We have a chance at a servo motor for a firm that builds small feeding and labelling axes for one of the big packaging machine makers. That maker pushes their price down every January, so they'll push ours down too. They'd take 20,000 a year. I want the works cost under 45 euro with leads and plugs, and a design we can still trim later.

It's a 48 V, 100 W motor: 0.32 N m at 3000 rpm all day, 0.96 N m in bursts. Their three-phase drive gives 5.7 A, or 18 A for 3 s. They need 17-bit absolute position, with turns counted on a 3.6 V battery while the power is off; the link is RS-485 and 5 V. It bolts to their existing 40 mm square face: 30 h7 pilot, two M4 cap screws on a 46 mm circle at opposite corners, driven from behind the motor. The shaft is 8 h6, 25 mm long, with a 3 x 3 x 14 key and an M3 thread in the end. Belts pull it with 78 N, 5 mm in from the tip, and it can see 54 N along its axis either way. Keep the body within 75 mm behind the mounting face, nothing more than 22 mm above its top, and the whole thing under 500 g without cable. A guard closes in behind it, so both leads run off toward the shaft end. They finish in a WS20 four-pin and a GX16 seven-pin plug, in a dry duct.

The machines get hosed, so IP65 for the motor. Count on 40 °C air and an aluminium plate of 200 x 200 x 6 mm to bolt to. We have our own turning, milling, grinding, winding and assembly. Near us are foundries of every kind, press shops, plastic and rubber moulders, extruders, sheet metal shops, sinterers, board makers, platers and painters, and the usual catalogue houses.

The designer's answer:

**What the brief fixes**

The shaft has three load cases: 0.32 N m without pause at 3000 rpm, 0.96 N m for 3 s, and 78 N near the tip together with 54 N axially. Heat leaves mainly through the flange. The 40 mm square and its two corner screws limit the diameter, and the cost aim favours parts that leave a tool nearly finished.

**1. The corner screws set the stator's diameter**

An M4 head is 7 mm across, so on the 46 mm circle it reaches in to 19.5 mm from the axis. The housing is scooped there to 19.4 mm. A 36 mm stator leaves 1.4 mm of wall at the scoop and 2 mm on the flats. A 38 mm stator would leave 0.4 mm, so 36 mm it is. The scoops narrow toward the rear, where only a driver with a 4 mm shank has to pass.

**2. Torque without long end turns**

I choose twelve teeth with one coil each, and ten poles. In a distributed winding the coils cross each other at both ends. Two crossing bundles of about 22 mm², pressed flat in the 7 mm between bore and wall, take 6.3 mm per end, against 4.5 mm here. That spends 3.6 of the 7 mm left under the 75 mm limit on copper that gives no torque.

Each phase has four coils of sixteen turns. I estimate the gap field at 1.05 T. Torque is then 3 x 64 x 0.933 x 1.05 T x 0.0103 m x 0.0225 m x 8.06 A = 0.35 N m, or about 0.33 after drag. At 18 A the same sum gives 1.11 N m. I expect saturation to take about 9 %, which leaves about 0.99 N m at the shaft. At 3000 rpm the back voltage peaks near 16 V, so 48 V is ample.

**3. Filling the slot**

The slot mouth is 1.5 mm wide and neighbouring coils end 0.15 mm apart. A needle winder needs a free lane, so a closed stator ring loses. Twelve separate teeth are wound in the open and joined tongue in groove. Each is a bonded pack of 45 sheets of M400-50A with moulded PPS end caps and film liners.

The 0.7 mm wire gives 0.37 ohm between leads, so copper loss is 3 x 5.7² x 0.185 = 18 W cold and about 25 W hot. With 5 W of other loss and an estimated 2.5 K/W to the plate and air, the winding settles near 40 + 30 x 2.5 = 115 °C. The insulation is class F, for 155 °C.

**4. Joining 24 coil ends**

Hand-joined wires would cost labour on every motor. A passive ring board lies on the rear caps instead. Grooves hold the coil ends upright for its holes, and the three phase cores solder to the same board.

**5. A rotor that runs smoothly**

Twelve teeth and ten poles cog every 6°. Two rows of magnets offset by 3° cancel the main part. The key in each sheet stands 1.5° off the middle of a rib, so one sheet serves both packs and the second is turned over. NdFeB magnets are bonded between small ribs, and an aramid wrap holds them if a bond fails. The air gap over the wrap is 0.25 mm.

**6. Shaft and bearings**

The load at the tip puts 78 x 66.3 / 40.8 = 127 N on the front bearing and 49 N on the rear one. The front bearing is 9 x 20 x 6. Its 9 mm bore slides over the finished 8 mm end and the 8.98 mm land before the circlip groove, and grips only at its seat. Shoulders and circlips hold both its rings, so it takes the 54 N either way. The 6 x 15 x 5 rear bearing floats under a wave washer.

The shaft is 42CrMo4. At the circlip groove, 78 N x 22.5 mm on 8.6 mm gives 28 MPa in bending. On the 8 mm at the mounting face, 78 N x 20 mm gives 31 MPa, or 35 MPa with the peak torque. The rear end of the keyseat, counted as a 6.2 mm round, is worse: 78 N x 9 mm gives 30 MPa in bending and the peak torque 21 MPa in shear, or 47 MPa together.

**7. One closed-front housing**

- Milling from 40 mm bar would turn more than half of the metal into chips.
- An extruded body would need a separate flange, because the scoops stop behind it, and so another sealed joint.
- Zinc would add about 115 g to an 80 g housing and bring the motor to about 0.53 kg.

Die-cast A380, turned at its seats, meets the volume, the mass and the heat path. The stator is shrunk in by 0.04 mm. At 75 K of warming, aluminium and steel part by 36 x 11e-6 x 75 = 0.03 mm, so retaining compound and an M2 set screw in a notch secure it.

**8. Position sensing behind the bearing**

An optical disc costs more and needs a cleaner assembly. A 6 mm magnet in a brass carrier on the shaft's tail faces a sensor across 1 mm. Two low-power latches on the same board count turns on the battery. The sensor, the latches and the link's driver aren't in the model yet. A temperature sensor sits beside one of the board's posts, which brings it the shield's heat. Board and connector are chosen for 105 °C.

**9. Outlets that stay low**

An upright gland would stand 10.5 mm with its nut alone, and the cable's bend would add some 25 mm. Both outlets therefore lie flat and face forward. The encoder outlet stands on a 3.6 mm pedestal, so its nut passes over the power outlet's foot and screws.

The power outlet's far screws stand 10.2 mm off the motor's middle. Placed symmetrically to the near pair they would be at 4.6 mm, and their holes would break into the sealed bore. Where they are, 0.88 mm of wall remains.

A rubber grommet lines the phase slot and is one with the outlet's gasket. The earth core ends in a lug on bare metal. It lies in a loop, so it comes taut last if the cable slips.

**Making**

- Housing, rear shield: A380, die-cast, turned, drilled, painted.
- Shaft: turned, milled, induction-hardened at the seal, ground.
- Stator and rotor sheets: stamped and bonded into packs in the die.
- End caps: PPS-GF40; cover and outlets: PA6-GF30; gland nuts and claws: PA6. All moulded.
- Liners: die-cut and creased. Gaskets and sleeves: pressed NBR.
- Magnet carrier: turned brass. Ring and encoder board: FR4.
- Bought: bearings, magnets, shaft seal, O-rings, circlips, washers, screws, inserts, key, aramid tape, lug, board connector, temperature sensor, plugs.

**Assembly and service**

1. Insulate and wind the teeth, set them round a mandrel, solder on the ring, varnish.
2. Fit the front bearing and circlip from behind. Warm the housing to 120 °C, drop in the stator and fit its set screw.
3. Fit gasket, earth lug, phase cores and power outlet; tighten the gland.
4. Press in the finished rotor with the bearing's inner ring backed through the seal bore. Fit the shaft circlip, then the seal over a thin sleeve, which keeps its lip off the keyseat's edges.
5. Fit shield, magnet carrier and encoder board.
6. Plug in the encoder lead, close the cover, store the zero, test, press in the key.

The encoder's nut covers one power outlet screw, so the cover comes off before the power outlet.

**Check against the brief**

- Torque, 0.32 and 0.96 N m: estimated 0.33 and 0.99; to be tested, as the margin is thin.
- Continuous duty at 40 °C: to be tested. The wire carries 14.8 A/mm² and relies on the plate. A 3 s burst at 18 A adds 3 x 18² x 0.254 x 3 = 740 J to 43 g of hot copper, or up to 45 K, which from 115 °C passes the 155 °C. How long the drive must rest before a burst, or how far it must cut it, has to be worked out. There is no winding sensor; the drive's current limit protects it from overload only, and still passes 5.7 A if the plate's cooling is lost. So a temperature sensor on the encoder board stops the drive by an encoder fault on the RS-485 link; its trip point has to be found in the heat test.
- Shaft loads: shaft strength met; even with a notch factor of 4 the keyseat's end bears 4 x 47 = 188 MPa, against at least 300 MPa in fatigue. Bearing life isn't shown; it needs the maker's load rating and the buyer's running hours, still to be asked.
- Mounting face: met, with a 30 h7 pilot, two 4.5 mm holes on the 46 mm circle and a way for the key behind each. Shaft end: met, with key, thread and 25 mm reach; the 8 h6 runs back to the mounting face, under a shaft seal of 8 mm bore. The track of a 9 mm seal would leave only the outer 20.2 mm at 8 h6.
- Leads: direction and plugs met; both leave toward the shaft end and finish in the WS20 and GX16 plugs. The power nut ends 13.6 mm behind the plate, so the buyer must be asked where the lead can pass it.
- Length: met, 68.1 of 75 mm over the cover's screw heads. Height above the body: met by the motor, 18.3 of 22 mm over the encoder's nut; the leads leave below that, but both are drawn rising to about 22.2 mm, a miss, so their paths must be lowered and the leads tied down.
- Mass: estimated 0.41 kg with plugs (rotor 88 g, wound stator 110 g, housing 80 g, the rest about 130 g); to be weighed.
- 17 bits, turn counting and the RS-485 link: to be tested.
- IP65: to be tested. Behind the phase slot the gasket has only 0.6 mm of housing to seal on. The plugs are unsealed, which the dry duct allows.
- Cost: 45 euro isn't shown; parts, leads, plugs and labour have to be costed at 20,000 a year, and with them what can be trimmed later. The castings, the single rotor sheet, the ring board and the magnetic encoder serve it.
- Coil ends may stand 0.21 mm off their place. Ring holes of 0.95 mm would give only 0.125 mm a side, so they are 1.3 mm, which gives 0.3 mm a side; whether solder still fills them is to be tried on the first rings.

design.py (build123d, millimetres) builds the pieces and their assembly, and ends with product, the parts list, where each made piece names the folder of its shop programs. Its other words: bodies: what moves as one, the first standing still; joins: how the copies of a body hold; joints: a tree, each at 0 in the pose drawn; flexible: thin and springy; cables: drawn only; order: each copy with the way it comes from, and how far; show: about six seconds of the product at work; stands: false if it is held, hung or bolted down; mounted: what a wall, door or bench holds; in_place: wound, tied or threaded where it sits; carries: the load of its use; yearly: how many are made in a year; spec: the ratings, loads, sizes and flows of such a product; drives: what moves each axis; tools: tool points with their payload; tolerances: datums, sizes and fits that matter, by piece. Part 1 of 2:

FILE: design.py
"""Brushless servo motor, 40 mm frame: 48 V, 100 W, 5.7 A, 0.32 N m at 3000 rpm, with a 17-bit magnetic encoder.

Pieces on the shaft's axis are built along z, which runs rearward from the mounting face; their y points up.
The cable outlets are built upright on the middle of their screw pattern's row, with x running rearward.
"""

from math import asin, cos, degrees, radians, sin, tan

from build123d import *


# Frame and mounting face: the 40 mm servo flange, pilot 30 h7, two M4 on a 46 mm circle
FRAME = 40
HALF = FRAME / 2
CORNER_R = 1
BODY_L = 67.7
HOUSING_L = 48.5
FLANGE_T = 5
PILOT_D, PILOT_H = 30, 3
MOUNT_PCD, MOUNT_HOLE_D = 46, 4.5
MOUNT_ANGLES = (45, 225)
LEAD_IN = 0.3
EDGE_BREAK = 0.2
SCOOP_HEAD = (9.5, 19.4)  # width on the flats, and distance from the axis, where the mounting screw's head sits
SCOOP_KEY = (7, 20.7)  # the same where only its key, or a bit with a 4 mm shank, passes
SCOOP_TAPER = (15, 34)
TAP_DRILL = {1.6: 1.25, 2: 1.6, 2.5: 2.05, 3: 2.5}
PITCH = {1.6: 0.35, 2: 0.4, 2.5: 0.45, 3: 0.5}

# Front end
SEAL_D, SEAL_W, SEAL_Z = 18, 4, -2.8
WEB_BORE_D = 16
FRONT_BEARING = (9, 20, 6)  # 699: bore, outside, width
FRONT_BEARING_Z = 2.5
FRONT_BEARING_END = FRONT_BEARING_Z + FRONT_BEARING[2]
CLIP_T, CLIP_GROOVE_W = 1, 1.1
BORE_GROOVE_D, SHAFT_GROOVE_D = 21, 8.6  # DIN 472 20 x 1 and DIN 471 9 x 1
CLIP_LIP = 1.5  # the edge margin of DIN 472
HUB_D, HUB_END_D = 24.4, 21.8  # its end is coned to clear the coils
HUB_END = FRONT_BEARING_END + CLIP_GROOVE_W + CLIP_LIP + LEAD_IN
HUB_SHOULDER = HUB_END - (HUB_D - HUB_END_D) / 2
WELL_Z, WELL_D, WELL_R, HUB_DRAFT, CORE_DRAFT = 3.5, 33.6, 1, 4, 1.2  # cored ring round the hub
COIL_ROOM_D, COIL_ROOM_Z = 35, 11.5
REGISTER_D, REGISTER_Z = 36.6, 38.2

# Stator: 12 separate teeth, 10 poles, star; 64 turns a phase and 0.37 ohm between leads, so 18 W of copper loss at 5.7 A, cold.
# With the magnets at 100 degrees C, and after 0.015 N m of drag, the shaft gives 0.33 N m at 5.7 A and 0.99 N m at 18 A.
# On a 200 x 200 x 6 aluminium plate in air of 40 degrees C (2.5 K/W) the winding settles near 115 degrees C; class F bears 155.
TEETH = 12
HALF_PITCH = 180 / TEETH
FIRST_TOOTH = 30
SHEET_T, SHEETS = 0.5, 45
STACK_L = SHEET_T * SHEETS
STACK_Z = 14.7
STACK_END = STACK_Z + STACK_L
STATOR_D, STATOR_BORE, SHRINK_FIT = 36, 21, 0.04
TOOTH_W, TIP_BACK, TIP_EDGE, SLOT_MOUTH, SLOT_R = 2.6, 11.6, 11.05, 1.5, 0.25
YOKE_X, YOKE_KNEE, JOINT_R = 16.2, 3.5, 16.3
TONGUE_AT, TONGUE_D, TONGUE_PLAY = 17.15, 0.7, 0.02
PEG_X, PEG_D, PEG_HOLE_D, PEG_L = 16.8, 0.7, 0.8, 1.5
LOCK_SCREW, LOCK_Z, LOCK_NOTCH = (2, 2), 33.2, (2.2, 0.25)  # holds the stator when heat eases the shrink fit
LOCK_FLOOR = STATOR_D / 2 - LOCK_NOTCH[1]
LINER_T, LINER_R, LINER_PROUD, LINER_SHORT = 0.125, 0.175, 1, 0.1
SADDLE_H, SADDLE_R, CHEEK_R = 1.55, 0.5, 10.55
CHEEK_STEPS = [(11.5, 2), (11.1, 2.8)]  # x and height: it holds the first layer, and steps back for the second
FRONT_WALL, REAR_WALL = (17.4, 3), (17.7, 4.2)  # radius and height
FRONT_CAP_W, REAR_CAP_FLAT = 7.6, 17.4  # the gates' faces, set back so that a vestige of 0.5 clears housing and neighbours
WIRE_D, WIRE_LAY, WIRE_BEND_R = 0.7, 0.76, 0.95  # bare, over its enamel, and round the saddle
LAYER_STEP = WIRE_LAY * cos(radians(30))
# Each turn: its layer, its places out and back (counted from the yoke), and its lift over the front and the rear saddle
TURNS = [
    *[(0, place, place, 0, 0) for place in range(5)], (0, 5, 5, 0, 0.6),
    (1, 5.5, 5.5, 0.7, 1.4), (1, 4.5, 4.5, 0.7, 1.2), *[(1, place + 0.5, place + 0.5, 0.7, 0.75) for place in (3, 2, 1)], (1, 0.5, 0.5, 0.7, 1.3),
    *[(2, place, place + 1, 1.45, 1.85) for place in range(3)], (2, 3, 0, 2.2, None),
]
LEAD_XS, LEAD_STEP_H = (16.45, 16.3), (1.35, 2.3)  # a coil's start and end step out into grooves of the rear wall
LEAD_ZONE = 0.42  # the zone that those ends must stand in, to enter the connection ring
RING_H, RING_T, RING_D, RING_BORE = REAR_WALL[1], 1, 35.5, 21.2  # connection ring
RING_Z = STACK_END + RING_H
COIL_HOLE_D = 1.3  # leaves 0.3 round the bare wire, for the scatter of the coil ends
PHASE_HOLE_D, PHASE_PAD_R, LEAD_PROUD = 1.6, 12.4, 0.3
PHASE_ANGLES = (45, 75, 105)  # pads for U, V and W, from the first tooth: over slots, where the end turns fall away
RING_KEY_ANGLE, RING_KEY_D = 243, 1.6  # a notch by which the press turns the pads to the housing's slot

# Rotor; the shaft end is 8 h6 with a DIN 6885 keyseat
SHAFT_D, SHAFT_OUT = 8, 25
SHAFT_STEP, CLIP_LAND_D = (0, 0.5), 8.98  # 8 h6 as far as the mounting face, then the land before the circlip groove
SHAFT_CHAMFER = 0.4
KEY_W, KEY_L, KEYSEAT_DEPTH, KEY_FIT = 3, 14, 1.8, 0.02
END_THREAD, END_THREAD_L, END_SINK_D = 3, 5, 3.8
COLLAR_D = 11
CORE_BORE, CORE_D, CORE_FIT = 10, 15.7, 0.04
PACK_SHEETS = 24
PACK_L = SHEET_T * PACK_SHEETS
CORE_Z, CORE_END = STACK_Z + STACK_L / 2 - PACK_L, STACK_Z + STACK_L / 2 + PACK_L
CORE_SEAT_END = CORE_END + 1
CORE_KEY_W, CORE_KEY_H, CORE_KEY_PLAY, CORE_KEY_ROOM = 3, 0.6, 0.03, 0.1
CORE_KEYWAY_FLOOR = CORE_BORE / 2 - CORE_KEY_H - CORE_KEY_ROOM
WAIST_D = 7.6
POLES, ROW_OFFSET = 10, 3
RIB_W, RIB_H = 0.6, 0.4
MAGNET_T, MAGNET_EDGE, MAGNET_L, GLUE_GAP, MAGNET_PLAY = 2.3, 2.15, 11.8, 0.03, 0.05
WRAP_T = 0.1
REAR_BEARING = (6, 15, 5)  # 696
REAR_BEARING_Z = 43.8
REAR_BEARING_END = REAR_BEARING_Z + REAR_BEARING[2]
JOURNAL_FIT = 0.006  # k5
PASS_D = 5.8
TAIL_D, TAIL_Z, TAIL_END, TAIL_FLAT, TAIL_PLAY = 4.5, 53.8, 57.8, 0.4, 0.02
TAIL_FLAT_L, TAIL_CENTRE_D = 3.3, 2

# Rear shield
SHIELD_T = 3
COVER_Z = HOUSING_L + SHIELD_T
SPIGOT_L, SPIGOT_BORE, SPIGOT_PLAY, SHIELD_DRAFT = 3.3, 31.6, 0.02, 5
ORING, ORING_GROOVE_W = (35, 1), 1.3  # bore and cord; squeezed by 20 % in the turned register
COVER_REGISTER_D, COVER_SPIGOT_L, COVER_PLAY = 36.2, 4, 0.15
COVER_ORING, COVER_GROOVE_W = (34, 1.5), 2  # squeezed by 27 %, and by 11 % at the limits of the moulded register
SHIELD_HUB_D, SHIELD_HUB_L, SHIELD_HOLE_D, CAST_R = 19, 5, 10, 0.8
FLOAT_PLAY = 0.01
SHIM_T, WAVE_H, WAVE_T, WASHER_D, WASHER_BORE = 0.2, 1, 0.2, 14.7, 12
SEAT_FLOOR = REAR_BEARING_END + SHIM_T + WAVE_H - HOUSING_L
SHIELD_SCREWS = [(-17.3, 15), (17.3, -15)]
SHIELD_SCREW, SHIELD_SCREW_HOLE_D = (2.5, 8), 2.9
COVER_SCREWS = [(-12.5, 17.6), (12.5, -17.6)]
COVER_SCREW, COVER_SCREW_HOLE_D, TIP_ROOM = (2, 18), 2.4, 1.5

# Encoder
CARRIER_D, CARRIER_L, SET_SCREW_Z = 10, 6.8, 2.8
SET_SCREW = (2, 3)
SENSE_MAGNET = (6, 2.5)
SENSE_GAP, SENSOR_H = 1, 1.1
BOARD_Z = TAIL_Z + CARRIER_L + SENSE_GAP + SENSOR_H
BOARD_D, BOARD_T, BOARD_FLAT, BOARD_HOLE_D = 34, 1, 11.2, 2.2
POSTS, POST_D, POST_DRAFT, POST_LUG_D = [(-14, 0), (14, 0)], 4.4, 1.5, 5.6
BOARD_SCREW = (2, 5)
SOCKET_AT, SOCKET_SIZE, PLUG_SIZE, PLUG_OUT = (6.5, 10.4), (9, 4.25, 2.9), (8, 5, 1.9), 2  # the 1 mm SH pattern, 7 ways
TEMP_SENSOR_AT, TEMP_SENSOR_SIZE = (-9.8, 0), (2.4, 2.9, 1.1)  # SOT-23, beside a post, which brings it the shield's heat
ENCODER_CORES = 7

# Encoder cover
COVER_L = BODY_L - COVER_Z
COVER_WALL, COVER_EDGE_R = 1.8, 0.7
COVER_ROOM_D, COVER_SEAT_L = 35.8, 4.2
WINDOW_L, WINDOW_Y, HEAD_POCKET_D = 6, (13.5, 18.6), 4.9
NOTCH_L, NOTCH_W, NOTCH_MOUTH = 1.6, 4.6, 6.6
KEY_HOLE_D = 4.8  # on the axis of the upper mounting screw, for its key or bit
CORNER_CORE_AT, CORNER_CORE_D = (16.7, 14.6), 3.2
PEDESTAL_H, PEDESTAL_BLEND = 3.6, 0.8
INSERT_D, INSERT_L, INSERT_FIT, INSERT_HOLE_L = 2.2, 3, 0.05, 4
PEDESTAL_WAY, PEDESTAL_WAY_X, PEDESTAL_WAY_L = (9.2, 5.2), 8.1, 12.5  # passes the board's plug
DRAFT, FINE_DRAFT = 1, 0.6

# Cable outlets
FOOT_T, FOOT_R = 3, 1.9
OUTLET_WALL = 1.4
NOSE_TRIM = 0.2  # takes the draft off the face that carries the neck
OUTLET_THREAD, OUTLET_HOLE_D = 1.6, 1.9
POWER_SCREW_L, ENCODER_SCREW_L = 6, 7
FLAT_WASHER, SPRING_WASHER = (3.6, 0.3), (3, 0.4)
WASHERS_T = FLAT_WASHER[1] + SPRING_WASHER[1]
GASKET_T, GASKET_W, GASKET_RECESS, GASKET_ROOM, GASKET_R, GASKET_BEAD_R = 1.4, 1.2, 1.1, 0.2, 0.9, 0.55

POWER_AT = (37, -6.3, FRAME)
POWER_SCREW_X, POWER_SCREW_NEAR = 7.3, -10.9
POWER_SCREW_FAR = 16.5  # stands where the housing's wall takes a blind thread
POWER_SCREWS = [(s * POWER_SCREW_X, y) for y in (POWER_SCREW_NEAR, POWER_SCREW_FAR) for s in (-1, 1)]
POWER_FOOT_L = 19.4
POWER_H, POWER_AXIS_H = 14.6, 9.1
POWER_NOSE_X, POWER_NOSE_W = -10.6, 12.4
POWER_HOOD_X, POWER_HOOD_W = (-6.8, 5.7), 17.6  # its far side leaves 0.5 round the encoder gland's nut
POWER_STEP_X, POWER_STEP_H, POWER_STEP_FALL = 2.2, 6.3, 10
POWER_STEP_CORE = (4, 1.4)
POWER_GASKET, POWER_GASKET_X = (13.6, 15.8), 0.7
POWER_WAY, POWER_WAY_AT, POWER_WAY_R = (12.6, 6.2), (-4.8, 41.8), 1.7  # slot in the housing
GROMMET_WALL, GROMMET_LIP, GROMMET_PROUD = 0.8, 0.6, 0.15
CORE_RELIEF = 1.1  # the hood's rear wall is cut back over the phase cores
EARTH_AT, EARTH_SCREW, LUG_D, LUG_T, LUG_REACH, LUG_H = (-10.8, 34.3), (2, 4), 4.4, 0.5, 3.5, 3.5
EARTH_WASHER = (4.2, 0.5)
LUG_TURN = -20  # its barrel stands beside the grommet, clear of the phase cores

ENCODER_FOOT, ENCODER_SCREW_IN = (11.4, 21.2), 2
ENCODER_AT = (BODY_L - ENCODER_FOOT[0] / 2, 9.4, FRAME + PEDESTAL_H)
ENCODER_SCREWS = [(i * (ENCODER_FOOT[0] / 2 - ENCODER_SCREW_IN), j * (ENCODER_FOOT[1] / 2 - ENCODER_SCREW_IN)) for j in (-1, 1) for i in (-1, 1)]
ENCODER_H, ENCODER_AXIS_H, ENCODER_EDGE_R = 13.4, 8.2, 0.5
ENCODER_NOSE_X, ENCODER_BACK_X = -9.5, 4.7
ENCODER_STEPS_X, ENCODER_WIDTHS = (-4.7, -2.6), (10.2, 11.8, 13.4)
ENCODER_ROOM, ENCODER_GASKET = (5.4, 9.4), (6.4, 12)

# Glands
GLAND_THREAD, GLAND_PITCH, GLAND_RELIEF_D, GLAND_RELIEF_L = 10, 0.75, 9, 1.5
NECK_IN_NUT = 3.8
POWER_NECK_L, ENCODER_NECK_L = 6.3, 5
NUT_D, NUT_L, NUT_AF, NUT_HEX_L, NUT_HOLE_D = 13, 10.5, 11, 2.8, 7.2
NUT_BLEND_L, NUT_EDGE = 0.8, 0.4
FLUTES, FLUTE_W, FLUTE_DEPTH = 6, 2.2, 0.55
NUT_THREAD_L, NUT_CONE = 4.6, (7.4, 9.5)
SLEEVE_D, SLEEVE_L, SLEEVE_TIGHT = 7.8, 5.3, 0.2
SLEEVE_FLANGE_D, SLEEVE_FLANGE_T, SLEEVE_FLANGE_SET = 8.8, 1, 0.8  # free, and as the claw presses it on the neck
CLAW_D, CLAW_L, CLAW_TIP, FINGERS, FINGER_L, FINGER_GAP = 9.1, 4.8, 0.3, 6, 3.8, 1
POWER_CABLE_D, ENCODER_CABLE_D, NECK_BORE = 6.3, 5.8, 6.9
POWER_CORE_D, ENCODER_CORE_D = 1.6, 0.8
PHASE_BENDS, PHASE_BEND_REACH, PHASE_CORE_LIFT = (34.2, 39.1), 2.2, 0.1  # x where the phase cores turn down, z where they turn upright
PHASE_LANES = (-2.2, -5.7, -8.7)  # y where they enter the grommet
EARTH_LOOP, EARTH_RISE = [(34.1, -3.7, 52.1), (38.7, -6.1, 52.2), (40, -10.3, 49.4)], 1.7  # corners of the earth core's loop, and its upright leg over the lug
POWER_NUT_TURN, ENCODER_NUT_TURN = 30, 20
POWER_PLUG, ENCODER_PLUG = (25, 52), (18, 40)  # across and long: WS20 and GX16


def slope(angle):
    return tan(radians(angle))


def polar(r, angle):
    return r * cos(radians(angle)), r * sin(radians(angle))


def half_section(points, blends=(), radius=0):
    """A half section of (radius, z) corners, to be revolved about z; the corners in blends are rounded."""
    with BuildSketch(Plane.XZ) as section:
        with BuildLine():
            Polyline(*points, close=True)
        make_face()
        if blends:
            fillet([section.vertices().sort_by_distance(corner)[0] for corner in blends], radius)
    return section.sketch


def both_sides(points):
    """A plan outline from the corners of its +y half, front to rear."""
    return [(x, -y) for x, y in points] + points[::-1]


def drafted(outline, length, angle):
    """An outline extruded along its normal, with walls that lean in by the angle."""
    base = Plane(outline.face())
    with BuildPart() as body:
        extrude(outline, length)
        draft(body.faces().sort_by(Axis(base.origin, base.z_dir))[1:-1], base, angle)
    return body.part


def hole_depths(d, engaged):
    """Thread depth and drill depth of a blind hole for a screw that enters so far."""
    return engaged + 1.5 * PITCH[d], engaged + 3.1 * PITCH[d]


def tapped_hole(d, engaged):
    """A blind tapped hole with a flat floor, from z = 0 downward."""
    thread, drill = hole_depths(d, engaged)
    with BuildPart() as hole:
        Cylinder(d / 2, thread, align=(Align.CENTER, Align.CENTER, Align.MAX))
        Cylinder(TAP_DRILL[d] / 2, drill, align=(Align.CENTER, Align.CENTER, Align.MAX))
    return hole.part


def on_top(x, z, height=HALF):
    """A place on the motor's upper face, looking up."""
    return Location((x, height, z), (-90, 0, 0))


def scoop_radius(width, root):
    edge = Vector(HALF, HALF - width).rotate(Axis.Z, -45)
    rise = edge.X - root
    return (edge.Y**2 + rise**2) / (2 * rise)


def scoop(width, root):
    """The section of a corner scoop, with the corner on +x."""
    radius = scoop_radius(width, root)
    with BuildSketch() as section:
        with Locations((root + radius, 0)):
            Circle(radius)
    return section.sketch


def rear_outline(scooped=MOUNT_ANGLES):
    with BuildSketch() as outline:
        RectangleRounded(FRAME, FRAME, CORNER_R)
        for angle in scooped:
            add(Rot(0, 0, angle) * scoop(*SCOOP_KEY), mode=Mode.SUBTRACT)
    return outline.sketch


def housing_skin(stock=0, lean=0):
    """The square body with its two scoops; stock lies on both ends and, with its lean, on the seats of the mounting screws."""
    with BuildPart() as skin:
        with BuildSketch(Plane.XY.offset(-stock)):
            RectangleRounded(FRAME, FRAME, CORNER_R)
        extrude(amount=HOUSING_L + 2 * stock)
        flange_back = Pos(MOUNT_PCD / 2, 0, FLANGE_T + stock) * Rot(0, lean, 0) * Pos(-MOUNT_PCD / 2, 0, 0)
        stations = [(flange_back, SCOOP_HEAD), (Pos(0, 0, SCOOP_TAPER[0]), SCOOP_HEAD), (Pos(0, 0, SCOOP_TAPER[1]), SCOOP_KEY), (Pos(0, 0, COVER_Z), SCOOP_KEY)]
        for angle in MOUNT_ANGLES:
            loft([Rot(0, 0, angle) * place * scoop(*size) for place, size in stations], ruled=True, mode=Mode.SUBTRACT)
    return skin.part


def core_r(z):
    """Radius of the housing's cored bore."""
    return WELL_D / 2 + (z - WELL_Z) * slope(CORE_DRAFT)


WELL_FLOOR = [(HUB_D / 2 + (HUB_SHOULDER - WELL_Z) * slope(HUB_DRAFT), WELL_Z), (core_r(WELL_Z), WELL_Z)]
POWER_HOLES = [(POWER_AT[1] + y, POWER_AT[0] + x) for x, y in POWER_SCREWS]
PEDESTAL_HOLES = [(ENCODER_AT[1] + y, ENCODER_AT[0] + x - COVER_Z) for x, y in ENCODER_SCREWS]
POWER_GRIP = POWER_SCREW_L - FOOT_T - WASHERS_T
SHIELD_GRIP = SHIELD_SCREW[1] - SHIELD_T
EARTH_GRIP = EARTH_SCREW[1] - LUG_T - EARTH_WASHER[1]
BOARD_GRIP = BOARD_SCREW[1] - BOARD_T


def make_housing():
    pilot, seal, seat, register = PILOT_D / 2, SEAL_D / 2, FRONT_BEARING[1] / 2, REGISTER_D / 2
    groove_end = FRONT_BEARING_END + CLIP_GROOVE_W
    with BuildPart() as housing:
        add(housing_skin())
        chamfer(housing.edges().group_by(Axis.Z)[0], EDGE_BREAK)
        revolve(half_section([(0, 0), (0, -PILOT_H), (pilot - EDGE_BREAK, -PILOT_H), (pilot, EDGE_BREAK - PILOT_H), (pilot, 0)]), Axis.Z)
        bore = [
            (0, -PILOT_H), (seal + LEAD_IN, -PILOT_H), (seal, LEAD_IN - PILOT_H), (seal, SEAL_Z + SEAL_W),
            (WEB_BORE_D / 2, SEAL_Z + SEAL_W), (WEB_BORE_D / 2, FRONT_BEARING_Z), (seat, FRONT_BEARING_Z),
            (seat, FRONT_BEARING_END), (BORE_GROOVE_D / 2, FRONT_BEARING_END), (BORE_GROOVE_D / 2, groove_end), (seat, groove_end),
            (seat, HUB_END - LEAD_IN), (seat + LEAD_IN, HUB_END), (HUB_END_D / 2, HUB_END), (HUB_D / 2, HUB_SHOULDER), *WELL_FLOOR,
            (core_r(COIL_ROOM_Z), COIL_ROOM_Z), (COIL_ROOM_D / 2, COIL_ROOM_Z), (COIL_ROOM_D / 2, STACK_Z), (STATOR_D / 2, STACK_Z),
            (STATOR_D / 2, REGISTER_Z - 2 * LEAD_IN), (register, REGISTER_Z), (register, HOUSING_L - 2 * LEAD_IN), (register + LEAD_IN, HOUSING_L), (0, HOUSING_L),
        ]
        revolve(half_section(bore, WELL_FLOOR, WELL_R), Axis.Z, mode=Mode.SUBTRACT)
        with Locations(*[Location((*polar(MOUNT_PCD / 2, angle), 0), (180, 0, 0)) for angle in MOUNT_ANGLES]):
            CounterSinkHole(MOUNT_HOLE_D / 2, MOUNT_HOLE_D / 2 + EDGE_BREAK, FLANGE_T + 1, 90)
        with BuildSketch(on_top(*POWER_WAY_AT)):
            RectangleRounded(*POWER_WAY, POWER_WAY_R)
        extrude(amount=-HALF / 2, mode=Mode.SUBTRACT)
        chamfer(max(housing.faces().sort_by(Axis.Y)[-1].inner_wires(), key=lambda wire: wire.length).edges(), EDGE_BREAK)
        with Locations(*[on_top(x, z) for x, z in POWER_HOLES]):
            add(tapped_hole(OUTLET_THREAD, POWER_GRIP), mode=Mode.SUBTRACT)
        with Locations(on_top(*EARTH_AT)):
            add(tapped_hole(EARTH_SCREW[0], EARTH_GRIP), mode=Mode.SUBTRACT)
        with Locations(on_top(0, LOCK_Z)):
            Hole(LOCK_SCREW[0] / 2, HALF - LOCK_FLOOR)
        with Locations(*[(x, y, HOUSING_L) for x, y in SHIELD_SCREWS]):
            add(tapped_hole(SHIELD_SCREW[0], SHIELD_GRIP), mode=Mode.SUBTRACT)
        with Locations(*[(x, y, HOUSING_L) for x, y in COVER_SCREWS]):
            Hole(COVER_SCREW_HOLE_D / 2, TIP_ROOM)
    return housing.part


def shield_blank(stock=0):
    """The shield before its seats are cut: plate, two spigots, bearing hub and two posts; stock lies on what is turned."""
    spigot, wall, hub, lean = REGISTER_D / 2 + stock, SPIGOT_BORE / 2, SHIELD_HUB_D / 2, slope(SHIELD_DRAFT)
    top, post_top = SHIELD_T + COVER_SPIGOT_L, BOARD_Z - HOUSING_L
    with BuildPart() as blank:
        extrude(Pos(0, 0, -stock) * rear_outline(), SHIELD_T + 2 * stock)
        root = spigot + SPIGOT_L * lean * bool(stock)
        revolve(half_section([(0, -SHIELD_HUB_L), (hub, -SHIELD_HUB_L), (hub + (SHIELD_HUB_L - SPIGOT_L) * lean, -SPIGOT_L),
                              (spigot, -SPIGOT_L), (root, 0), (root, SHIELD_T), (COVER_REGISTER_D / 2 + stock, top), (0, top)]), Axis.Z)
        floor = [(wall - SPIGOT_L * lean, 0), (hub + SHIELD_HUB_L * lean, 0)]
        revolve(half_section([(hub + (SHIELD_HUB_L - SPIGOT_L) * lean, -SPIGOT_L), (wall, -SPIGOT_L), *floor], floor, CAST_R), Axis.Z, mode=Mode.SUBTRACT)
        floor = [(wall - COVER_SPIGOT_L * lean, SHIELD_T)]
        revolve(half_section([(0, SHIELD_T), *floor, (wall, top), (0, top)], floor, CAST_R), Axis.Z, mode=Mode.SUBTRACT)
        with Locations(*[(x, y, SHIELD_T) for x, y in POSTS]):
            standing = (Align.CENTER, Align.CENTER, Align.MIN)
            Cone(POST_LUG_D / 2 + COVER_SPIGOT_L * lean, POST_LUG_D / 2, COVER_SPIGOT_L, align=standing)
            Cone(POST_D / 2 + (post_top - SHIELD_T) * slope(POST_DRAFT), POST_D / 2 - stock * slope(POST_DRAFT), post_top - SHIELD_T + stock, align=standing)
    return blank.part


def spigot_profile(root, way, d, length, groove_d, groove_w):
    """A spigot's outline from its root to its end, with the O-ring groove and a lead-in."""
    r, land = d / 2, (length - groove_w) / 2
    steps = [(r, 0), (r, land), (groove_d / 2, land), (groove_d / 2, length - land), (r, length - land), (r, length - LEAD_IN), (r - LEAD_IN, length)]
    return [(x, root + way * z) for x, z in steps]


FRONT_SPIGOT = spigot_profile(0, -1, REGISTER_D - SPIGOT_PLAY, SPIGOT_L, ORING[0], ORING_GROOVE_W)
REAR_SPIGOT = spigot_profile(SHIELD_T, 1, COVER_REGISTER_D - COVER_PLAY, COVER_SPIGOT_L, COVER_ORING[0], COVER_GROOVE_W)


def make_rear_shield():
    seat = (REAR_BEARING[1] + FLOAT_PLAY) / 2
    with BuildPart() as shield:
        add(shield_blank())
        for outline in (FRONT_SPIGOT, REAR_SPIGOT):
            revolve(half_section([*outline, (HALF, outline[-1][1]), (HALF, outline[0][1])]), Axis.Z, mode=Mode.SUBTRACT)
        revolve(half_section([(0, -SHIELD_HUB_L), (seat + LEAD_IN, -SHIELD_HUB_L), (seat, LEAD_IN - SHIELD_HUB_L), (seat, SEAT_FLOOR),
                              (SHIELD_HOLE_D / 2, SEAT_FLOOR), (SHIELD_HOLE_D / 2, SHIELD_T), (0, SHIELD_T)]), Axis.Z, mode=Mode.SUBTRACT)
        with Locations(*SHIELD_SCREWS):
            Hole(SHIELD_SCREW_HOLE_D / 2)
        with Locations(*COVER_SCREWS):
            Hole(COVER_SCREW[0] / 2)
        with Locations(*[(x, y, BOARD_Z - HOUSING_L) for x, y in POSTS]):
            add(tapped_hole(BOARD_SCREW[0], BOARD_GRIP), mode=Mode.SUBTRACT)
    return shield.part


def head_pocket():
    """The room for a shield screw's head in the cover, open to the side as a window."""
    x, y = SHIELD_SCREWS[0]
    with BuildPart() as pocket:
        with BuildSketch():
            with Locations((x, y)):
                Circle(HEAD_POCKET_D / 2)
        extrude(amount=WINDOW_L, taper=DRAFT)
        add(drafted(Pos(x - 1, sum(WINDOW_Y) / 2) * rounded_outline((HEAD_POCKET_D + 1, WINDOW_Y[1] - WINDOW_Y[0])), WINDOW_L, DRAFT))
    return pocket.part


def pedestal_way():
    outline = on_top(PEDESTAL_WAY_X, ENCODER_AT[0] - COVER_Z, HALF + PEDESTAL_H - PEDESTAL_WAY_L) * rounded_outline(PEDESTAL_WAY)
    return drafted(outline, PEDESTAL_WAY_L, -FINE_DRAFT)


def pedestal():
    """The encoder outlet's pedestal, with the blend at its root on the two sides that stand on the cover's top."""
    middle, root = ENCODER_AT[0] - COVER_Z, HALF - COVER_L * slope(FINE_DRAFT)
    with BuildPart() as post:
        with BuildSketch(on_top(ENCODER_AT[1], middle, HALF - CORNER_R)):
            RectangleRounded(ENCODER_FOOT[1] - 0.1, ENCODER_FOOT[0] - 0.1, FOOT_R)
        extrude(amount=PEDESTAL_H + CORNER_R, taper=FINE_DRAFT)
    with BuildPart() as blend:
        add(post.part)
        with Locations((ENCODER_AT[1], root, middle)):
            Box(FRAME, CORNER_R, FRAME, align=(Align.CENTER, Align.MAX, Align.CENTER))
        fillet(blend.faces().filter_by(Plane.XZ).sort_by(Axis.Y)[1].inner_wires()[0].edges(), PEDESTAL_BLEND)
        with Locations((HALF - 2 * CORNER_R, HALF, COVER_L - 2 * COVER_EDGE_R)):
            Box(HALF + PEDESTAL_H, 2 * CORNER_R, COVER_L - 2 * COVER_WALL, align=(Align.MAX, Align.CENTER, Align.MAX), mode=Mode.INTERSECT)
        add(post.part)
    return blend.part


def insert_holes():
    with BuildPart() as holes:
        with Locations(*[on_top(x, z, HALF + PEDESTAL_H) for x, z in PEDESTAL_HOLES]):
            r = (INSERT_D - INSERT_FIT) / 2
            Cylinder(r, INSERT_L, align=(Align.CENTER, Align.CENTER, Align.MAX))
            Cone(OUTLET_HOLE_D / 2 - INSERT_HOLE_L * slope(FINE_DRAFT), OUTLET_HOLE_D / 2, INSERT_HOLE_L, align=(Align.CENTER, Align.CENTER, Align.MAX))
    return holes.part


KEY_HOLE_AT = polar(MOUNT_PCD / 2, MOUNT_ANGLES[0])


def make_encoder_cover():
    register, room, floor = COVER_REGISTER_D / 2, COVER_ROOM_D / 2, COVER_L - COVER_WALL
    with BuildPart() as cover:
        add(drafted(rear_outline(scooped=()), COVER_L, FINE_DRAFT))
        fillet(cover.edges().group_by(Axis.Z)[-1], COVER_EDGE_R)
        add(drafted(Rot(0, 0, MOUNT_ANGLES[1]) * scoop(*SCOOP_KEY), COVER_L, -FINE_DRAFT), mode=Mode.SUBTRACT)
        add(pedestal())
        corner = [(room - (floor - COVER_SEAT_L) * slope(DRAFT), floor)]
        revolve(half_section([(0, 0), (register + LEAD_IN, 0), (register, 2 * LEAD_IN), (register, COVER_SEAT_L), (room, COVER_SEAT_L), *corner, (0, floor)], corner, COVER_WALL / 2 + 0.3),
                Axis.Z, mode=Mode.SUBTRACT)
        for turn in (0, 180):
            add(Rot(0, 0, turn) * head_pocket(), mode=Mode.SUBTRACT)
            with BuildSketch(Rot(0, 0, turn)):
                with Locations((-CORNER_CORE_AT[0], CORNER_CORE_AT[1])):
                    Circle(CORNER_CORE_D / 2)
            extrude(amount=floor - NOTCH_L, taper=FINE_DRAFT, mode=Mode.SUBTRACT)
            with BuildSketch(Location((0, 0, COVER_L - NOTCH_L), (0, 0, turn))):
                with Locations(COVER_SCREWS[0]):
                    Circle(NOTCH_W / 2)
                    Polygon((-NOTCH_W / 2, 0), (NOTCH_W / 2, 0), (NOTCH_MOUTH / 2, 3), (-NOTCH_MOUTH / 2, 3), align=None)
            extrude(amount=NOTCH_L, mode=Mode.SUBTRACT)
        with BuildSketch():
            with Locations(*COVER_SCREWS):
                Circle(COVER_SCREW_HOLE_D / 2 + 0.1)
            with Locations(KEY_HOLE_AT):
                Circle(KEY_HOLE_D / 2)
        extrude(amount=COVER_L, taper=FINE_DRAFT, mode=Mode.SUBTRACT)
        add(pedestal_way(), mode=Mode.SUBTRACT)
        add(insert_holes(), mode=Mode.SUBTRACT)
    return cover.part


def shaft_profile(stock=0):
    """The shaft's outline from tip to tail, without its groove; stock lies on what is ground."""
    end, collar, waist, passage = SHAFT_D / 2 + stock, COLLAR_D / 2, WAIST_D / 2, PASS_D / 2
    front, rear = [(bearing[0] + JOURNAL_FIT) / 2 + stock for bearing in (FRONT_BEARING, REAR_BEARING)]
    land, core, tail = CLIP_LAND_D / 2 + stock, (CORE_BORE + CORE_FIT) / 2, (TAIL_D - TAIL_PLAY) / 2 + stock
    return [
        (end - SHAFT_CHAMFER - stock, -SHAFT_OUT), (end, SHAFT_CHAMFER + stock - SHAFT_OUT), (end, SHAFT_STEP[0]), (land, SHAFT_STEP[1]),
        (land, FRONT_BEARING_Z - CLIP_GROOVE_W), (front, FRONT_BEARING_Z), (front, FRONT_BEARING_END), (collar, FRONT_BEARING_END), (collar, CORE_Z), (core, CORE_Z),
        (core, CORE_SEAT_END - 2 * LEAD_IN), (core - LEAD_IN, CORE_SEAT_END), (waist, CORE_SEAT_END), (waist, REAR_BEARING_Z),
        (rear, REAR_BEARING_Z), (rear, REAR_BEARING_END), (passage, REAR_BEARING_END + 2 * LEAD_IN), (passage, TAIL_Z),
        (tail, TAIL_Z), (tail, TAIL_END - LEAD_IN - stock), (tail - LEAD_IN - stock, TAIL_END),
    ]


def key_outline(width):
    """The key seen from above: round behind, cut square at the shaft's tip."""
    with BuildSketch(on_top(0, -SHAFT_OUT, SHAFT_D / 2 - KEYSEAT_DEPTH)) as outline:
        SlotOverall(2 * KEY_L, width, rotation=90)
        Rectangle(KEY_W, KEY_L, align=(Align.CENTER, Align.MIN), mode=Mode.SUBTRACT)
    return outline.sketch


def make_shaft():
    with BuildPart() as shaft:
        revolve(half_section([(0, -SHAFT_OUT), *shaft_profile(), (0, TAIL_END)]), Axis.Z)
        with BuildSketch(Plane.XY.offset(FRONT_BEARING_Z)):
            Circle(COLLAR_D / 2)
            Circle(SHAFT_GROOVE_D / 2, mode=Mode.SUBTRACT)
        extrude(amount=-CLIP_GROOVE_W, mode=Mode.SUBTRACT)
        extrude(key_outline(KEY_W - KEY_FIT), KEY_W, mode=Mode.SUBTRACT)
        with BuildSketch(on_top(0, CORE_SEAT_END, CORE_KEYWAY_FLOOR)):
            SlotCenterToCenter(2 * (CORE_SEAT_END - CORE_Z), CORE_KEY_W, rotation=90)
        extrude(amount=CORE_KEY_W, mode=Mode.SUBTRACT)
        with Locations(Location((0, 0, -SHAFT_OUT), (180, 0, 0))):
            add(tapped_hole(END_THREAD, END_THREAD_L), mode=Mode.SUBTRACT)
            CounterSinkHole(END_THREAD / 2, END_SINK_D / 2, 1, 90)
        with Locations((0, TAIL_D / 2 - TAIL_FLAT, TAIL_END - TAIL_FLAT_L)):
            Box(TAIL_D, TAIL_D, TAIL_D, align=(Align.CENTER, Align.MIN, Align.MIN), mode=Mode.SUBTRACT)
        with Locations((0, 0, TAIL_END)):
            Cone(0, TAIL_CENTRE_D / 2, TAIL_CENTRE_D / 2 / slope(30), align=(Align.CENTER, Align.CENTER, Align.MAX), mode=Mode.SUBTRACT)
    return shaft.part


def make_key():
    with BuildPart() as key:
        extrude(key_outline(KEY_W), KEY_W)
        chamfer(key.faces().sort_by(Axis.Y)[-1].edges(), EDGE_BREAK)
    return key.part


def make_rotor_lamination():
    """The key stands half the rows' offset from the ribs, so the second pack, turned over, is offset by the whole."""
    with BuildPart() as lamination:
        with BuildSketch():
            Circle(CORE_D / 2)
            with PolarLocations(CORE_D / 2, POLES, 180 / POLES + ROW_OFFSET / 2):
                RectangleRounded(2 * RIB_H, RIB_W, SHEET_T / 2)
            Circle(CORE_BORE / 2, mode=Mode.SUBTRACT)
            with Locations((0, CORE_BORE / 2)):
                RectangleRounded(CORE_KEY_W - CORE_KEY_PLAY, 2 * CORE_KEY_H, SHEET_T / 4)
        extrude(amount=SHEET_T)
    return lamination.part


def make_rotor_magnet():
    seat = CORE_D / 2 + GLUE_GAP
    span = 180 / POLES - degrees(asin((RIB_W / 2 + MAGNET_PLAY) / seat))
    with BuildPart() as magnet:
        with BuildSketch():
            with BuildLine():
                inner = ThreePointArc(polar(seat, -span), (seat, 0), polar(seat, span))
                crown = ThreePointArc(polar(seat + MAGNET_EDGE, -span), (CORE_D / 2 + MAGNET_T, 0), polar(seat + MAGNET_EDGE, span))
                Line(inner @ 0, crown @ 0)
                Line(inner @ 1, crown @ 1)
            make_face()
        extrude(amount=MAGNET_L / 2, both=True)
    return magnet.part


def plain_ring(outside, bore, length):
    with BuildPart() as ring:
        with BuildSketch():
            Circle(outside / 2)
            Circle(bore / 2, mode=Mode.SUBTRACT)
        extrude(amount=length)
    return ring.part


def make_rotor_wrap():
    return plain_ring(CORE_D + 2 * (MAGNET_T + WRAP_T), CORE_D + 2 * MAGNET_T, 2 * PACK_L)


def in_slot(x, y):
    """A point beside the tooth that lies along +x: x along the middle of its slot, y from there toward the tooth."""
    return tuple(Vector(x, -y).rotate(Axis.Z, HALF_PITCH))[:2]


SLOT_WALL = [in_slot(TIP_EDGE, SLOT_MOUTH / 2), (TIP_BACK, TOOTH_W / 2), (YOKE_X, TOOTH_W / 2), (YOKE_X, YOKE_KNEE), in_slot(JOINT_R, 0)]


def tooth_outline(outer_r, bore_r):
    """One tooth with its tip and its twelfth of the yoke."""
    with BuildSketch() as outline:
        Polygon(*both_sides([in_slot(bore_r - 1, SLOT_MOUTH / 2), *SLOT_WALL, in_slot(HALF, 0)]), align=None)
        Circle(outer_r, mode=Mode.INTERSECT)
        Circle(bore_r, mode=Mode.SUBTRACT)
        fillet([outline.vertices().sort_by_distance(corner)[0] for corner in both_sides(SLOT_WALL[1:3])], SLOT_R)
    return outline.sketch


def make_stator_lamination():
    """One tooth's sheet: a tongue and a groove for its neighbours, a hole for the insulators' pegs, a notch for the winder's chuck and the set screw."""
    with BuildPart() as lamination:
        with BuildSketch():
            add(tooth_outline((STATOR_D + SHRINK_FIT) / 2, STATOR_BORE / 2))
            with Locations(polar(TONGUE_AT, HALF_PITCH)):
                Circle(TONGUE_D / 2)
            with Locations(polar(TONGUE_AT, -HALF_PITCH)):
                Circle(TONGUE_D / 2 + TONGUE_PLAY, mode=Mode.SUBTRACT)
            with Locations((PEG_X, 0)):
                Circle(PEG_HOLE_D / 2, mode=Mode.SUBTRACT)
            with Locations((LOCK_FLOOR, 0)):
                Rectangle(LOCK_NOTCH[0], LOCK_NOTCH[0], align=(Align.MIN, Align.CENTER), mode=Mode.SUBTRACT)
        extrude(amount=SHEET_T)
    return lamination.part


LINER_WALL = [*SLOT_WALL[:-1], tuple(Vector(SLOT_WALL[-1]) + (Vector(SLOT_WALL[-2]) - Vector(SLOT_WALL[-1])).normalized() * LINER_SHORT)[:2]]
LINER_L = STACK_L + 2 * LINER_PROUD


def make_slot_liner():
    """Lines one side of a tooth from its tip to the joint, and laps over both insulators; it is built about its middle."""
    with BuildPart() as liner:
        with BuildSketch():
            with BuildLine():
                back = FilletPolyline(*LINER_WALL, radius=LINER_R + LINER_T)
                offset(back.wire(), LINER_T, side=Side.LEFT)
            make_face()
        extrude(amount=LINER_L / 2, both=True)
    return liner.part


def insulator(wall_r, wall_h, back=HALF, width=HALF):
    """An end cap for one tooth: a plate of the tooth's outline, cut to back and width, a saddle between a cheek and a wall, and a peg."""
    with BuildPart() as cap:
        with BuildSketch() as plate:
            add(tooth_outline(wall_r, CHEEK_R))
            Rectangle(back, width, align=(Align.MIN, Align.CENTER), mode=Mode.INTERSECT)
        extrude(amount=LINER_PROUD)
        with BuildSketch(Plane.YZ.offset(CHEEK_STEPS[-1][0])):
            RectangleRounded(TOOTH_W, 2 * SADDLE_H, SADDLE_R)
            Rectangle(TOOTH_W, SADDLE_H, align=(Align.CENTER, Align.MAX), mode=Mode.SUBTRACT)
        extrude(amount=YOKE_X - CHEEK_STEPS[-1][0] + EDGE_BREAK)
        for (x, height), side in [*[(step, Align.MAX) for step in CHEEK_STEPS], ((YOKE_X, wall_h), Align.MIN)]:
            with BuildSketch(Plane.XY.offset(LINER_PROUD), mode=Mode.PRIVATE) as foot:
                add(plate.sketch)
                with Locations((x, 0)):
                    Rectangle(FRAME, FRAME, align=(side, Align.CENTER), mode=Mode.INTERSECT)
            add(drafted(foot.sketch, height - LINER_PROUD, FINE_DRAFT))
        with Locations((PEG_X, 0)):
            Cone(PEG_D / 2 - PEG_L * slope(DRAFT), PEG_D / 2, PEG_L, align=(Align.CENTER, Align.CENTER, Align.MAX))
    return cap.part


def make_front_insulator():
    """Its wall ends short of the neighbours' walls, and the gate's vestige lies in that gap."""
    return insulator(*FRONT_WALL, width=FRONT_CAP_W)


def make_rear_insulator():
    """Two grooves in its wall pinch the coil's start and end, and hold them upright for the connection ring; a flat on its back takes the gate."""
    with BuildPart() as cap:
        add(insulator(*REAR_WALL, back=REAR_CAP_FLAT))
        with BuildSketch():  # the neighbours' tongues slide past these corners
            with PolarLocations(TONGUE_AT + TONGUE_D, 2, -HALF_PITCH, 4 * HALF_PITCH):
                SlotCenterToCenter(2 * TONGUE_D, TONGUE_D + EDGE_BREAK)
        extrude(amount=RING_H, mode=Mode.SUBTRACT)
        with BuildSketch(Plane.XY.offset(LINER_PROUD)):
            with Locations(*[(x - WIRE_D, y) for x, y in coil_ends(0)]):
                SlotCenterToCenter(2 * WIRE_D, WIRE_D)
        extrude(amount=RING_H, mode=Mode.SUBTRACT)
    return cap.part


def coil_corners():
    """The wire's corners from start to end, each with its radius: forward on the tooth's -y side, back on its +y side."""
    def run(layer, place, way):
        return YOKE_X - LINER_T - (place + 0.5) * WIRE_LAY, way * (TOOTH_W / 2 + LINER_T + WIRE_LAY / 2 + layer * LAYER_STEP)

    def lead(x, start):
        heights = (RING_H + RING_T + LEAD_PROUD, *LEAD_STEP_H[::-1])
        return [(Vector(along, start[1], STACK_L + h), WIRE_BEND_R) for along, h in zip((x, x, start[0]), heights)]

    crown = SADDLE_H + WIRE_LAY / 2
    corners, behind = lead(LEAD_XS[0], run(*TURNS[0][:2], -1)), None
    for layer, out, back, front, rear in TURNS:
        radius = WIRE_BEND_R + layer * LAYER_STEP
        if behind is not None:
            corners.append((Vector(*run(layer, out, -1), STACK_L + crown + behind), radius))
        corners += [(Vector(*run(layer, place, way), -crown - front), radius) for place, way in ((out, -1), (back, 1))]
        if rear is not None:
            corners.append((Vector(*run(layer, back, 1), STACK_L + crown + rear), radius))
        behind = rear
    return corners + lead(LEAD_XS[1], run(layer, back, 1))[::-1]


def make_coil():
    corners = coil_corners()
    spots = [spot for spot, _ in corners]
    with BuildPart() as coil:
        with BuildLine() as path:
            here = spots[0]
            for before, (corner, radius), after in zip(spots, corners[1:], spots[2:]):
                inward, onward = (corner - before).normalized(), (after - corner).normalized()
                reach = radius * slope(inward.get_angle(onward) / 2)
                Line(here, corner - inward * reach)
                here = corner + onward * reach
                TangentArc(corner - inward * reach, here, tangent=inward)
            Line(here, spots[-1])
        with BuildSketch(Plane(spots[0])):
            Circle(WIRE_D / 2)
        sweep(path=path.wire())
    return coil.part


def coil_ends(tooth):
    """Where the start and the end of a tooth's coil pass through the connection ring."""
    corners = coil_corners()
    return [tuple(end.rotate(Axis.Z, 2 * HALF_PITCH * tooth))[:2] for end, _ in (corners[0], corners[-1])]


PHASE_PADS = [polar(PHASE_PAD_R, angle) for angle in PHASE_ANGLES]


def make_connection_ring():
    with BuildPart() as ring:
        with BuildSketch():
            Circle(RING_D / 2)
            Circle(RING_BORE / 2, mode=Mode.SUBTRACT)
            with Locations(polar(RING_D / 2, RING_KEY_ANGLE)):
                Circle(RING_KEY_D / 2, mode=Mode.SUBTRACT)
        extrude(amount=RING_T)
        with Locations(*[end for tooth in range(TEETH) for end in coil_ends(tooth)]):
            Hole(COIL_HOLE_D / 2)
        with Locations(*PHASE_PADS):
            Hole(PHASE_HOLE_D / 2)
    return ring.part


def make_magnet_carrier():
    r, bore, pocket, floor = CARRIER_D / 2, TAIL_D / 2, SENSE_MAGNET[0] / 2 + GLUE_GAP, CARRIER_L - SENSE_MAGNET[1]
    with BuildPart() as carrier:
        revolve(half_section([(bore + EDGE_BREAK, 0), (r - LEAD_IN, 0), (r, LEAD_IN), (r, CARRIER_L - LEAD_IN), (r - LEAD_IN, CARRIER_L), (pocket + EDGE_BREAK, CARRIER_L),
                              (pocket, CARRIER_L - EDGE_BREAK), (pocket, floor), (bore, floor), (bore, EDGE_BREAK)]), Axis.Z)
        with BuildSketch(on_top(0, SET_SCREW_Z, 0)):
            Circle(SET_SCREW[0] / 2)
        extrude(amount=CARRIER_D, mode=Mode.SUBTRACT)
    return carrier.part


def make_encoder_board():
    with BuildPart() as board:
        with BuildSketch():
            Circle(BOARD_D / 2)
            with Locations((0, BOARD_FLAT)):
                Rectangle(BOARD_D, BOARD_D, align=(Align.CENTER, Align.MIN), mode=Mode.SUBTRACT)
        extrude(amount=BOARD_T)
        with Locations(*POSTS):
            Hole(BOARD_HOLE_D / 2)
    return board.part


def rounded_outline(opening, margin=0):
    with BuildSketch() as outline:
        RectangleRounded(opening[0] + 2 * margin, opening[1] + 2 * margin, GASKET_R + max(margin, 0))
    return outline.sketch


def gasket(opening):
    """A bead of D section, at its free height: the recess squeezes it by a fifth."""
    with BuildPart() as ring:
        extrude(rounded_outline(opening, GASKET_W), GASKET_T)
        extrude(rounded_outline(opening), GASKET_T, mode=Mode.SUBTRACT)
        fillet(ring.edges().group_by(Axis.Z)[-1], GASKET_BEAD_R)
    return ring.part


def make_power_gasket():
    """The bead carries a grommet that lines the housing's slot down to the bore, so that no core touches metal."""
    x, y = POWER_WAY_AT[1] - POWER_AT[0] - POWER_GASKET_X, POWER_WAY_AT[0] - POWER_AT[1]
    width, length = POWER_WAY
    with BuildPart() as seal:
        with BuildSketch():
            with Locations((x, y)):
                RectangleRounded(length, width, POWER_WAY_R)
        extrude(amount=-HALF / 2)
        with Locations(Location((0, -POWER_AT[1], -HALF), (0, 90, 0))):
            Cylinder(REGISTER_D / 2 - GROMMET_PROUD, FRAME, mode=Mode.SUBTRACT)
        with BuildSketch():
            with Locations((x, y)):
                RectangleRounded(length + 2 * GROMMET_LIP, width + 2 * GROMMET_LIP, POWER_WAY_R + GROMMET_LIP)
        extrude(amount=GROMMET_WALL)
        with BuildSketch():
            with Locations((x, y)):
                RectangleRounded(length - 2 * GROMMET_WALL, width - 2 * GROMMET_WALL, POWER_WAY_R - GROMMET_WALL)
        extrude(amount=HALF, both=True, mode=Mode.SUBTRACT)
        add(gasket(POWER_GASKET))
    return seal.part


def make_encoder_gasket():
    return gasket(ENCODER_GASKET)


def neck_place(nose_x, axis_h):
    """On an outlet's nose, with z pointing forward along the cable and x across."""
    return Location(Plane((nose_x + NOSE_TRIM, 0, axis_h), x_dir=(0, -1, 0), z_dir=(-1, 0, 0)))


def neck(length, threaded):
    """The gland's neck: M10 x 0.75 with a relief, or plain and drafted as it leaves the mould."""
    r, relief = GLAND_THREAD / 2, GLAND_RELIEF_D / 2
    cut = [(relief, 0), (relief, GLAND_RELIEF_L), (r, GLAND_RELIEF_L), (r, length - r + relief), (relief, length)]
    moulded = [(r + length * slope(FINE_DRAFT), 0), (r, length)]
    with BuildPart() as stub:
        revolve(half_section([(0, -1), (relief, -1), *(cut if threaded else moulded), (0, length)]), Axis.Z)
    return stub.part


def neck_bore(length, depth):
    """The cable's way through neck and nose."""
    with BuildPart() as bore:
        revolve(half_section([(0, -depth), (NECK_BORE / 2 - (length + depth) * slope(FINE_DRAFT), -depth), (NECK_BORE / 2, length), (0, length)]), Axis.Z)
    return bore.part


POWER_NECK, ENCODER_NECK = neck_place(POWER_NOSE_X, POWER_AXIS_H), neck_place(ENCODER_NOSE_X, ENCODER_AXIS_H)

POWER_BORE_L, ENCODER_BORE_L = 6, 7.5


def make_power_outlet(threaded=True):
    nose, side, (front, rear) = POWER_NOSE_W / 2, POWER_HOOD_W / 2, POWER_HOOD_X
    edge = FOOT_R - POWER_SCREW_NEAR
    splay = POWER_NOSE_X + (edge - nose) * (front - POWER_NOSE_X) / (side - nose)
    with BuildPart() as outlet:
        with BuildSketch():
            Polygon(*both_sides([(POWER_NOSE_X, nose), (front, side), (rear, side)]), align=None)
        extrude(amount=POWER_H, taper=FINE_DRAFT)
        for way in (-1, 1):  # the gussets beside the nose slope back to the hood
            with BuildSketch(Plane.XZ.offset(way * nose)):
                Polygon((POWER_NOSE_X, POWER_STEP_H), (front, POWER_H), (POWER_NOSE_X, POWER_H), align=None)
            extrude(amount=way * side, mode=Mode.SUBTRACT)
        fillet([edge for edge in outlet.edges().group_by(Axis.Z)[-1] if edge.center().X > front + 1], EDGE_BREAK)
        with BuildPart():  # the step between the near screws; its top falls away from the hood
            with BuildSketch(Plane.XY.offset(FOOT_T)):
                Polygon((splay, -edge), (POWER_STEP_X, -edge), (rear - 0.1, 0.3 - side), (front + 0.1, 0.3 - side), align=None)
            extrude(amount=POWER_STEP_H, taper=DRAFT)
            split(bisect_by=Plane(Location((0, -side, POWER_STEP_H), (POWER_STEP_FALL, 0, 0))), keep=Keep.BOTTOM)
        with BuildSketch():
            with Locations((0, (POWER_SCREW_NEAR + POWER_SCREW_FAR) / 2)):
                RectangleRounded(POWER_FOOT_L, POWER_SCREW_FAR - POWER_SCREW_NEAR + 2 * FOOT_R, FOOT_R)
        extrude(amount=FOOT_T)
        split(bisect_by=Plane(POWER_NECK), keep=Keep.BOTTOM)
        add(POWER_NECK * neck(POWER_NECK_L, threaded))
        room = Pos((front + rear) / 2, 0) * rounded_outline((rear - front, POWER_HOOD_W), -OUTLET_WALL)
        nose_room = Pos(POWER_GASKET_X - POWER_GASKET[0] / 4 + 0.1, 0) * rounded_outline((POWER_GASKET[0] / 2, POWER_NOSE_W - 2 * OUTLET_WALL))
        for outline in (room, nose_room):
            add(drafted(outline, POWER_H - OUTLET_WALL, FINE_DRAFT), mode=Mode.SUBTRACT)
        with BuildSketch():
            with Locations((0, POWER_SCREW_NEAR)):
                SlotOverall(*POWER_STEP_CORE)
        extrude(amount=FOOT_T + OUTLET_WALL, taper=DRAFT, mode=Mode.SUBTRACT)
        extrude(Pos(POWER_GASKET_X, 0) * rounded_outline(POWER_GASKET, GASKET_W + GASKET_ROOM), GASKET_RECESS, mode=Mode.SUBTRACT)
        extrude(Pos(POWER_GASKET_X, 0) * rounded_outline(POWER_GASKET), FOOT_T - GASKET_W, mode=Mode.SUBTRACT)
        with BuildSketch(Plane.XZ):
            wall, roof = rear - OUTLET_WALL, FOOT_T - GASKET_W
            Polygon((wall - CORE_RELIEF, roof), (wall + CORE_RELIEF, roof), (wall - CORE_RELIEF, roof + 2 * CORE_RELIEF), align=None)
        extrude(amount=side - OUTLET_WALL - EDGE_BREAK, both=True, mode=Mode.SUBTRACT)
        add(POWER_NECK * neck_bore(POWER_NECK_L, POWER_BORE_L), mode=Mode.SUBTRACT)
        with Locations(*POWER_SCREWS):
            Hole(OUTLET_HOLE_D / 2, FOOT_T)
    return outlet.part


def make_encoder_outlet(threaded=True):
    (first, second), (nose, waist, hood) = ENCODER_STEPS_X, [w / 2 for w in ENCODER_WIDTHS]
    plan = both_sides([(ENCODER_NOSE_X, nose), (first, nose), (first + ENCODER_EDGE_R, waist), (second, waist), (second + ENCODER_EDGE_R, hood), (ENCODER_BACK_X, hood)])
    with BuildPart() as outlet:
        with BuildSketch(Plane.XY.offset(FOOT_T), mode=Mode.PRIVATE) as outline:
            Polygon(*plan, align=None)
            fillet(outline.vertices().group_by(Axis.X)[-1], FOOT_R)
            fillet(outline.vertices().filter_by_position(Axis.X, first, 0), COVER_EDGE_R)
        add(drafted(outline.sketch, ENCODER_H - FOOT_T, FINE_DRAFT))
        fillet(outlet.edges().group_by(Axis.Z)[-1].sort_by(Axis.X)[1:], ENCODER_EDGE_R)
        with BuildSketch():
            RectangleRounded(*ENCODER_FOOT, FOOT_R)
        extrude(amount=FOOT_T)
        split(bisect_by=Plane(ENCODER_NECK), keep=Keep.BOTTOM)
        add(ENCODER_NECK * neck(ENCODER_NECK_L, threaded))
        add(drafted(rounded_outline(ENCODER_ROOM), ENCODER_H - OUTLET_WALL, FINE_DRAFT), mode=Mode.SUBTRACT)
        extrude(rounded_outline(ENCODER_GASKET, GASKET_W + GASKET_ROOM), GASKET_RECESS, mode=Mode.SUBTRACT)
        add(ENCODER_NECK * neck_bore(ENCODER_NECK_L, ENCODER_BORE_L), mode=Mode.SUBTRACT)
        with Locations(*ENCODER_SCREWS):
            Hole(OUTLET_HOLE_D / 2, FOOT_T)
    return outlet.part


def make_gland_nut(threaded=True):
    grip, core, r = NUT_L - NUT_HEX_L - NUT_BLEND_L, (GLAND_THREAD - GLAND_PITCH) / 2, NUT_D / 2
    with BuildPart() as nut:
        with BuildSketch(Plane((0, 0, grip), x_dir=(1, 0, 0), z_dir=(0, 0, -1)), mode=Mode.PRIVATE) as fluted:
            Circle(r)
            with PolarLocations(r, FLUTES):
                SlotOverall(FLUTE_W, 2 * FLUTE_DEPTH, rotation=90, mode=Mode.SUBTRACT)
        add(drafted(fluted.sketch, grip, FINE_DRAFT))
        add(drafted(-fluted.sketch.face(), NUT_BLEND_L, FINE_DRAFT))
        revolve(half_section([(r + NUT_EDGE, grip - NUT_BLEND_L / 4), (r + NUT_EDGE, NUT_L), (NUT_AF / 2, NUT_L), (NUT_AF / 2, grip + NUT_BLEND_L)]), Axis.Z, mode=Mode.SUBTRACT)
        with BuildSketch(Plane.XY.offset(grip)):
            RegularPolygon(NUT_AF / 2, 6, major_radius=False, rotation=30)
        extrude(amount=NUT_L - grip, taper=DRAFT)
        for z, way, corner in ((0, 1, r), (NUT_L, -1, NUT_AF / 2 / cos(radians(30)))):
            revolve(half_section([(corner - NUT_EDGE, z), (corner + NUT_EDGE, z), (corner + NUT_EDGE, z + 2 * way * NUT_EDGE)]), Axis.Z, mode=Mode.SUBTRACT)
        mouth = NUT_HOLE_D / 2
        revolve(half_section([(0, 0), (core + NUT_CONE[0] * slope(FINE_DRAFT), 0), (core, NUT_CONE[0]), (mouth, NUT_CONE[1]), (mouth, NUT_L - NUT_EDGE), (mouth + NUT_EDGE, NUT_L), (0, NUT_L)]),
                Axis.Z, mode=Mode.SUBTRACT)
        if threaded:
            Hole(GLAND_THREAD / 2, NUT_THREAD_L)
    return nut.part


def make_gland_claw():
    """At its free size. The nut's cone closes the fingers by 0.5 a side, which necks sleeve and jacket and holds a pull of about 70 N."""
    r, bore = CLAW_D / 2, SLEEVE_D / 2
    with BuildPart() as claw:
        lean = CLAW_L * slope(FINE_DRAFT)
        revolve(half_section([(bore + lean, 0), (r, 0), (r - lean, CLAW_L - 2 * CLAW_TIP), (r - lean - CLAW_TIP, CLAW_L), (bore, CLAW_L)]), Axis.Z)
        with BuildSketch(Plane.XY.offset(CLAW_L - FINGER_L), mode=Mode.PRIVATE) as slit:
            Rectangle(CLAW_D, FINGER_GAP, align=(Align.MIN, Align.CENTER))
        with PolarLocations(0, FINGERS):
            add(drafted(slit.sketch, FINGER_L, -DRAFT), mode=Mode.SUBTRACT)
    return claw.part


def sleeve(cable_d):
    """A gland's rubber sleeve, at its free size: the claw shuts it in, squeezes it on the jacket and presses its flange on the neck."""
    bore, r, flange = (cable_d - SLEEVE_TIGHT) / 2, SLEEVE_D / 2, SLEEVE_FLANGE_D / 2
    with BuildPart() as ring:
        revolve(half_section([(bore, 0), (flange, 0), (flange, SLEEVE_FLANGE_T), (r, SLEEVE_FLANGE_T), (r, SLEEVE_L - EDGE_BREAK), (r - EDGE_BREAK, SLEEVE_L), (bore, SLEEVE_L)]), Axis.Z)
    return ring.part


def make_power_sleeve():
    return sleeve(POWER_CABLE_D)
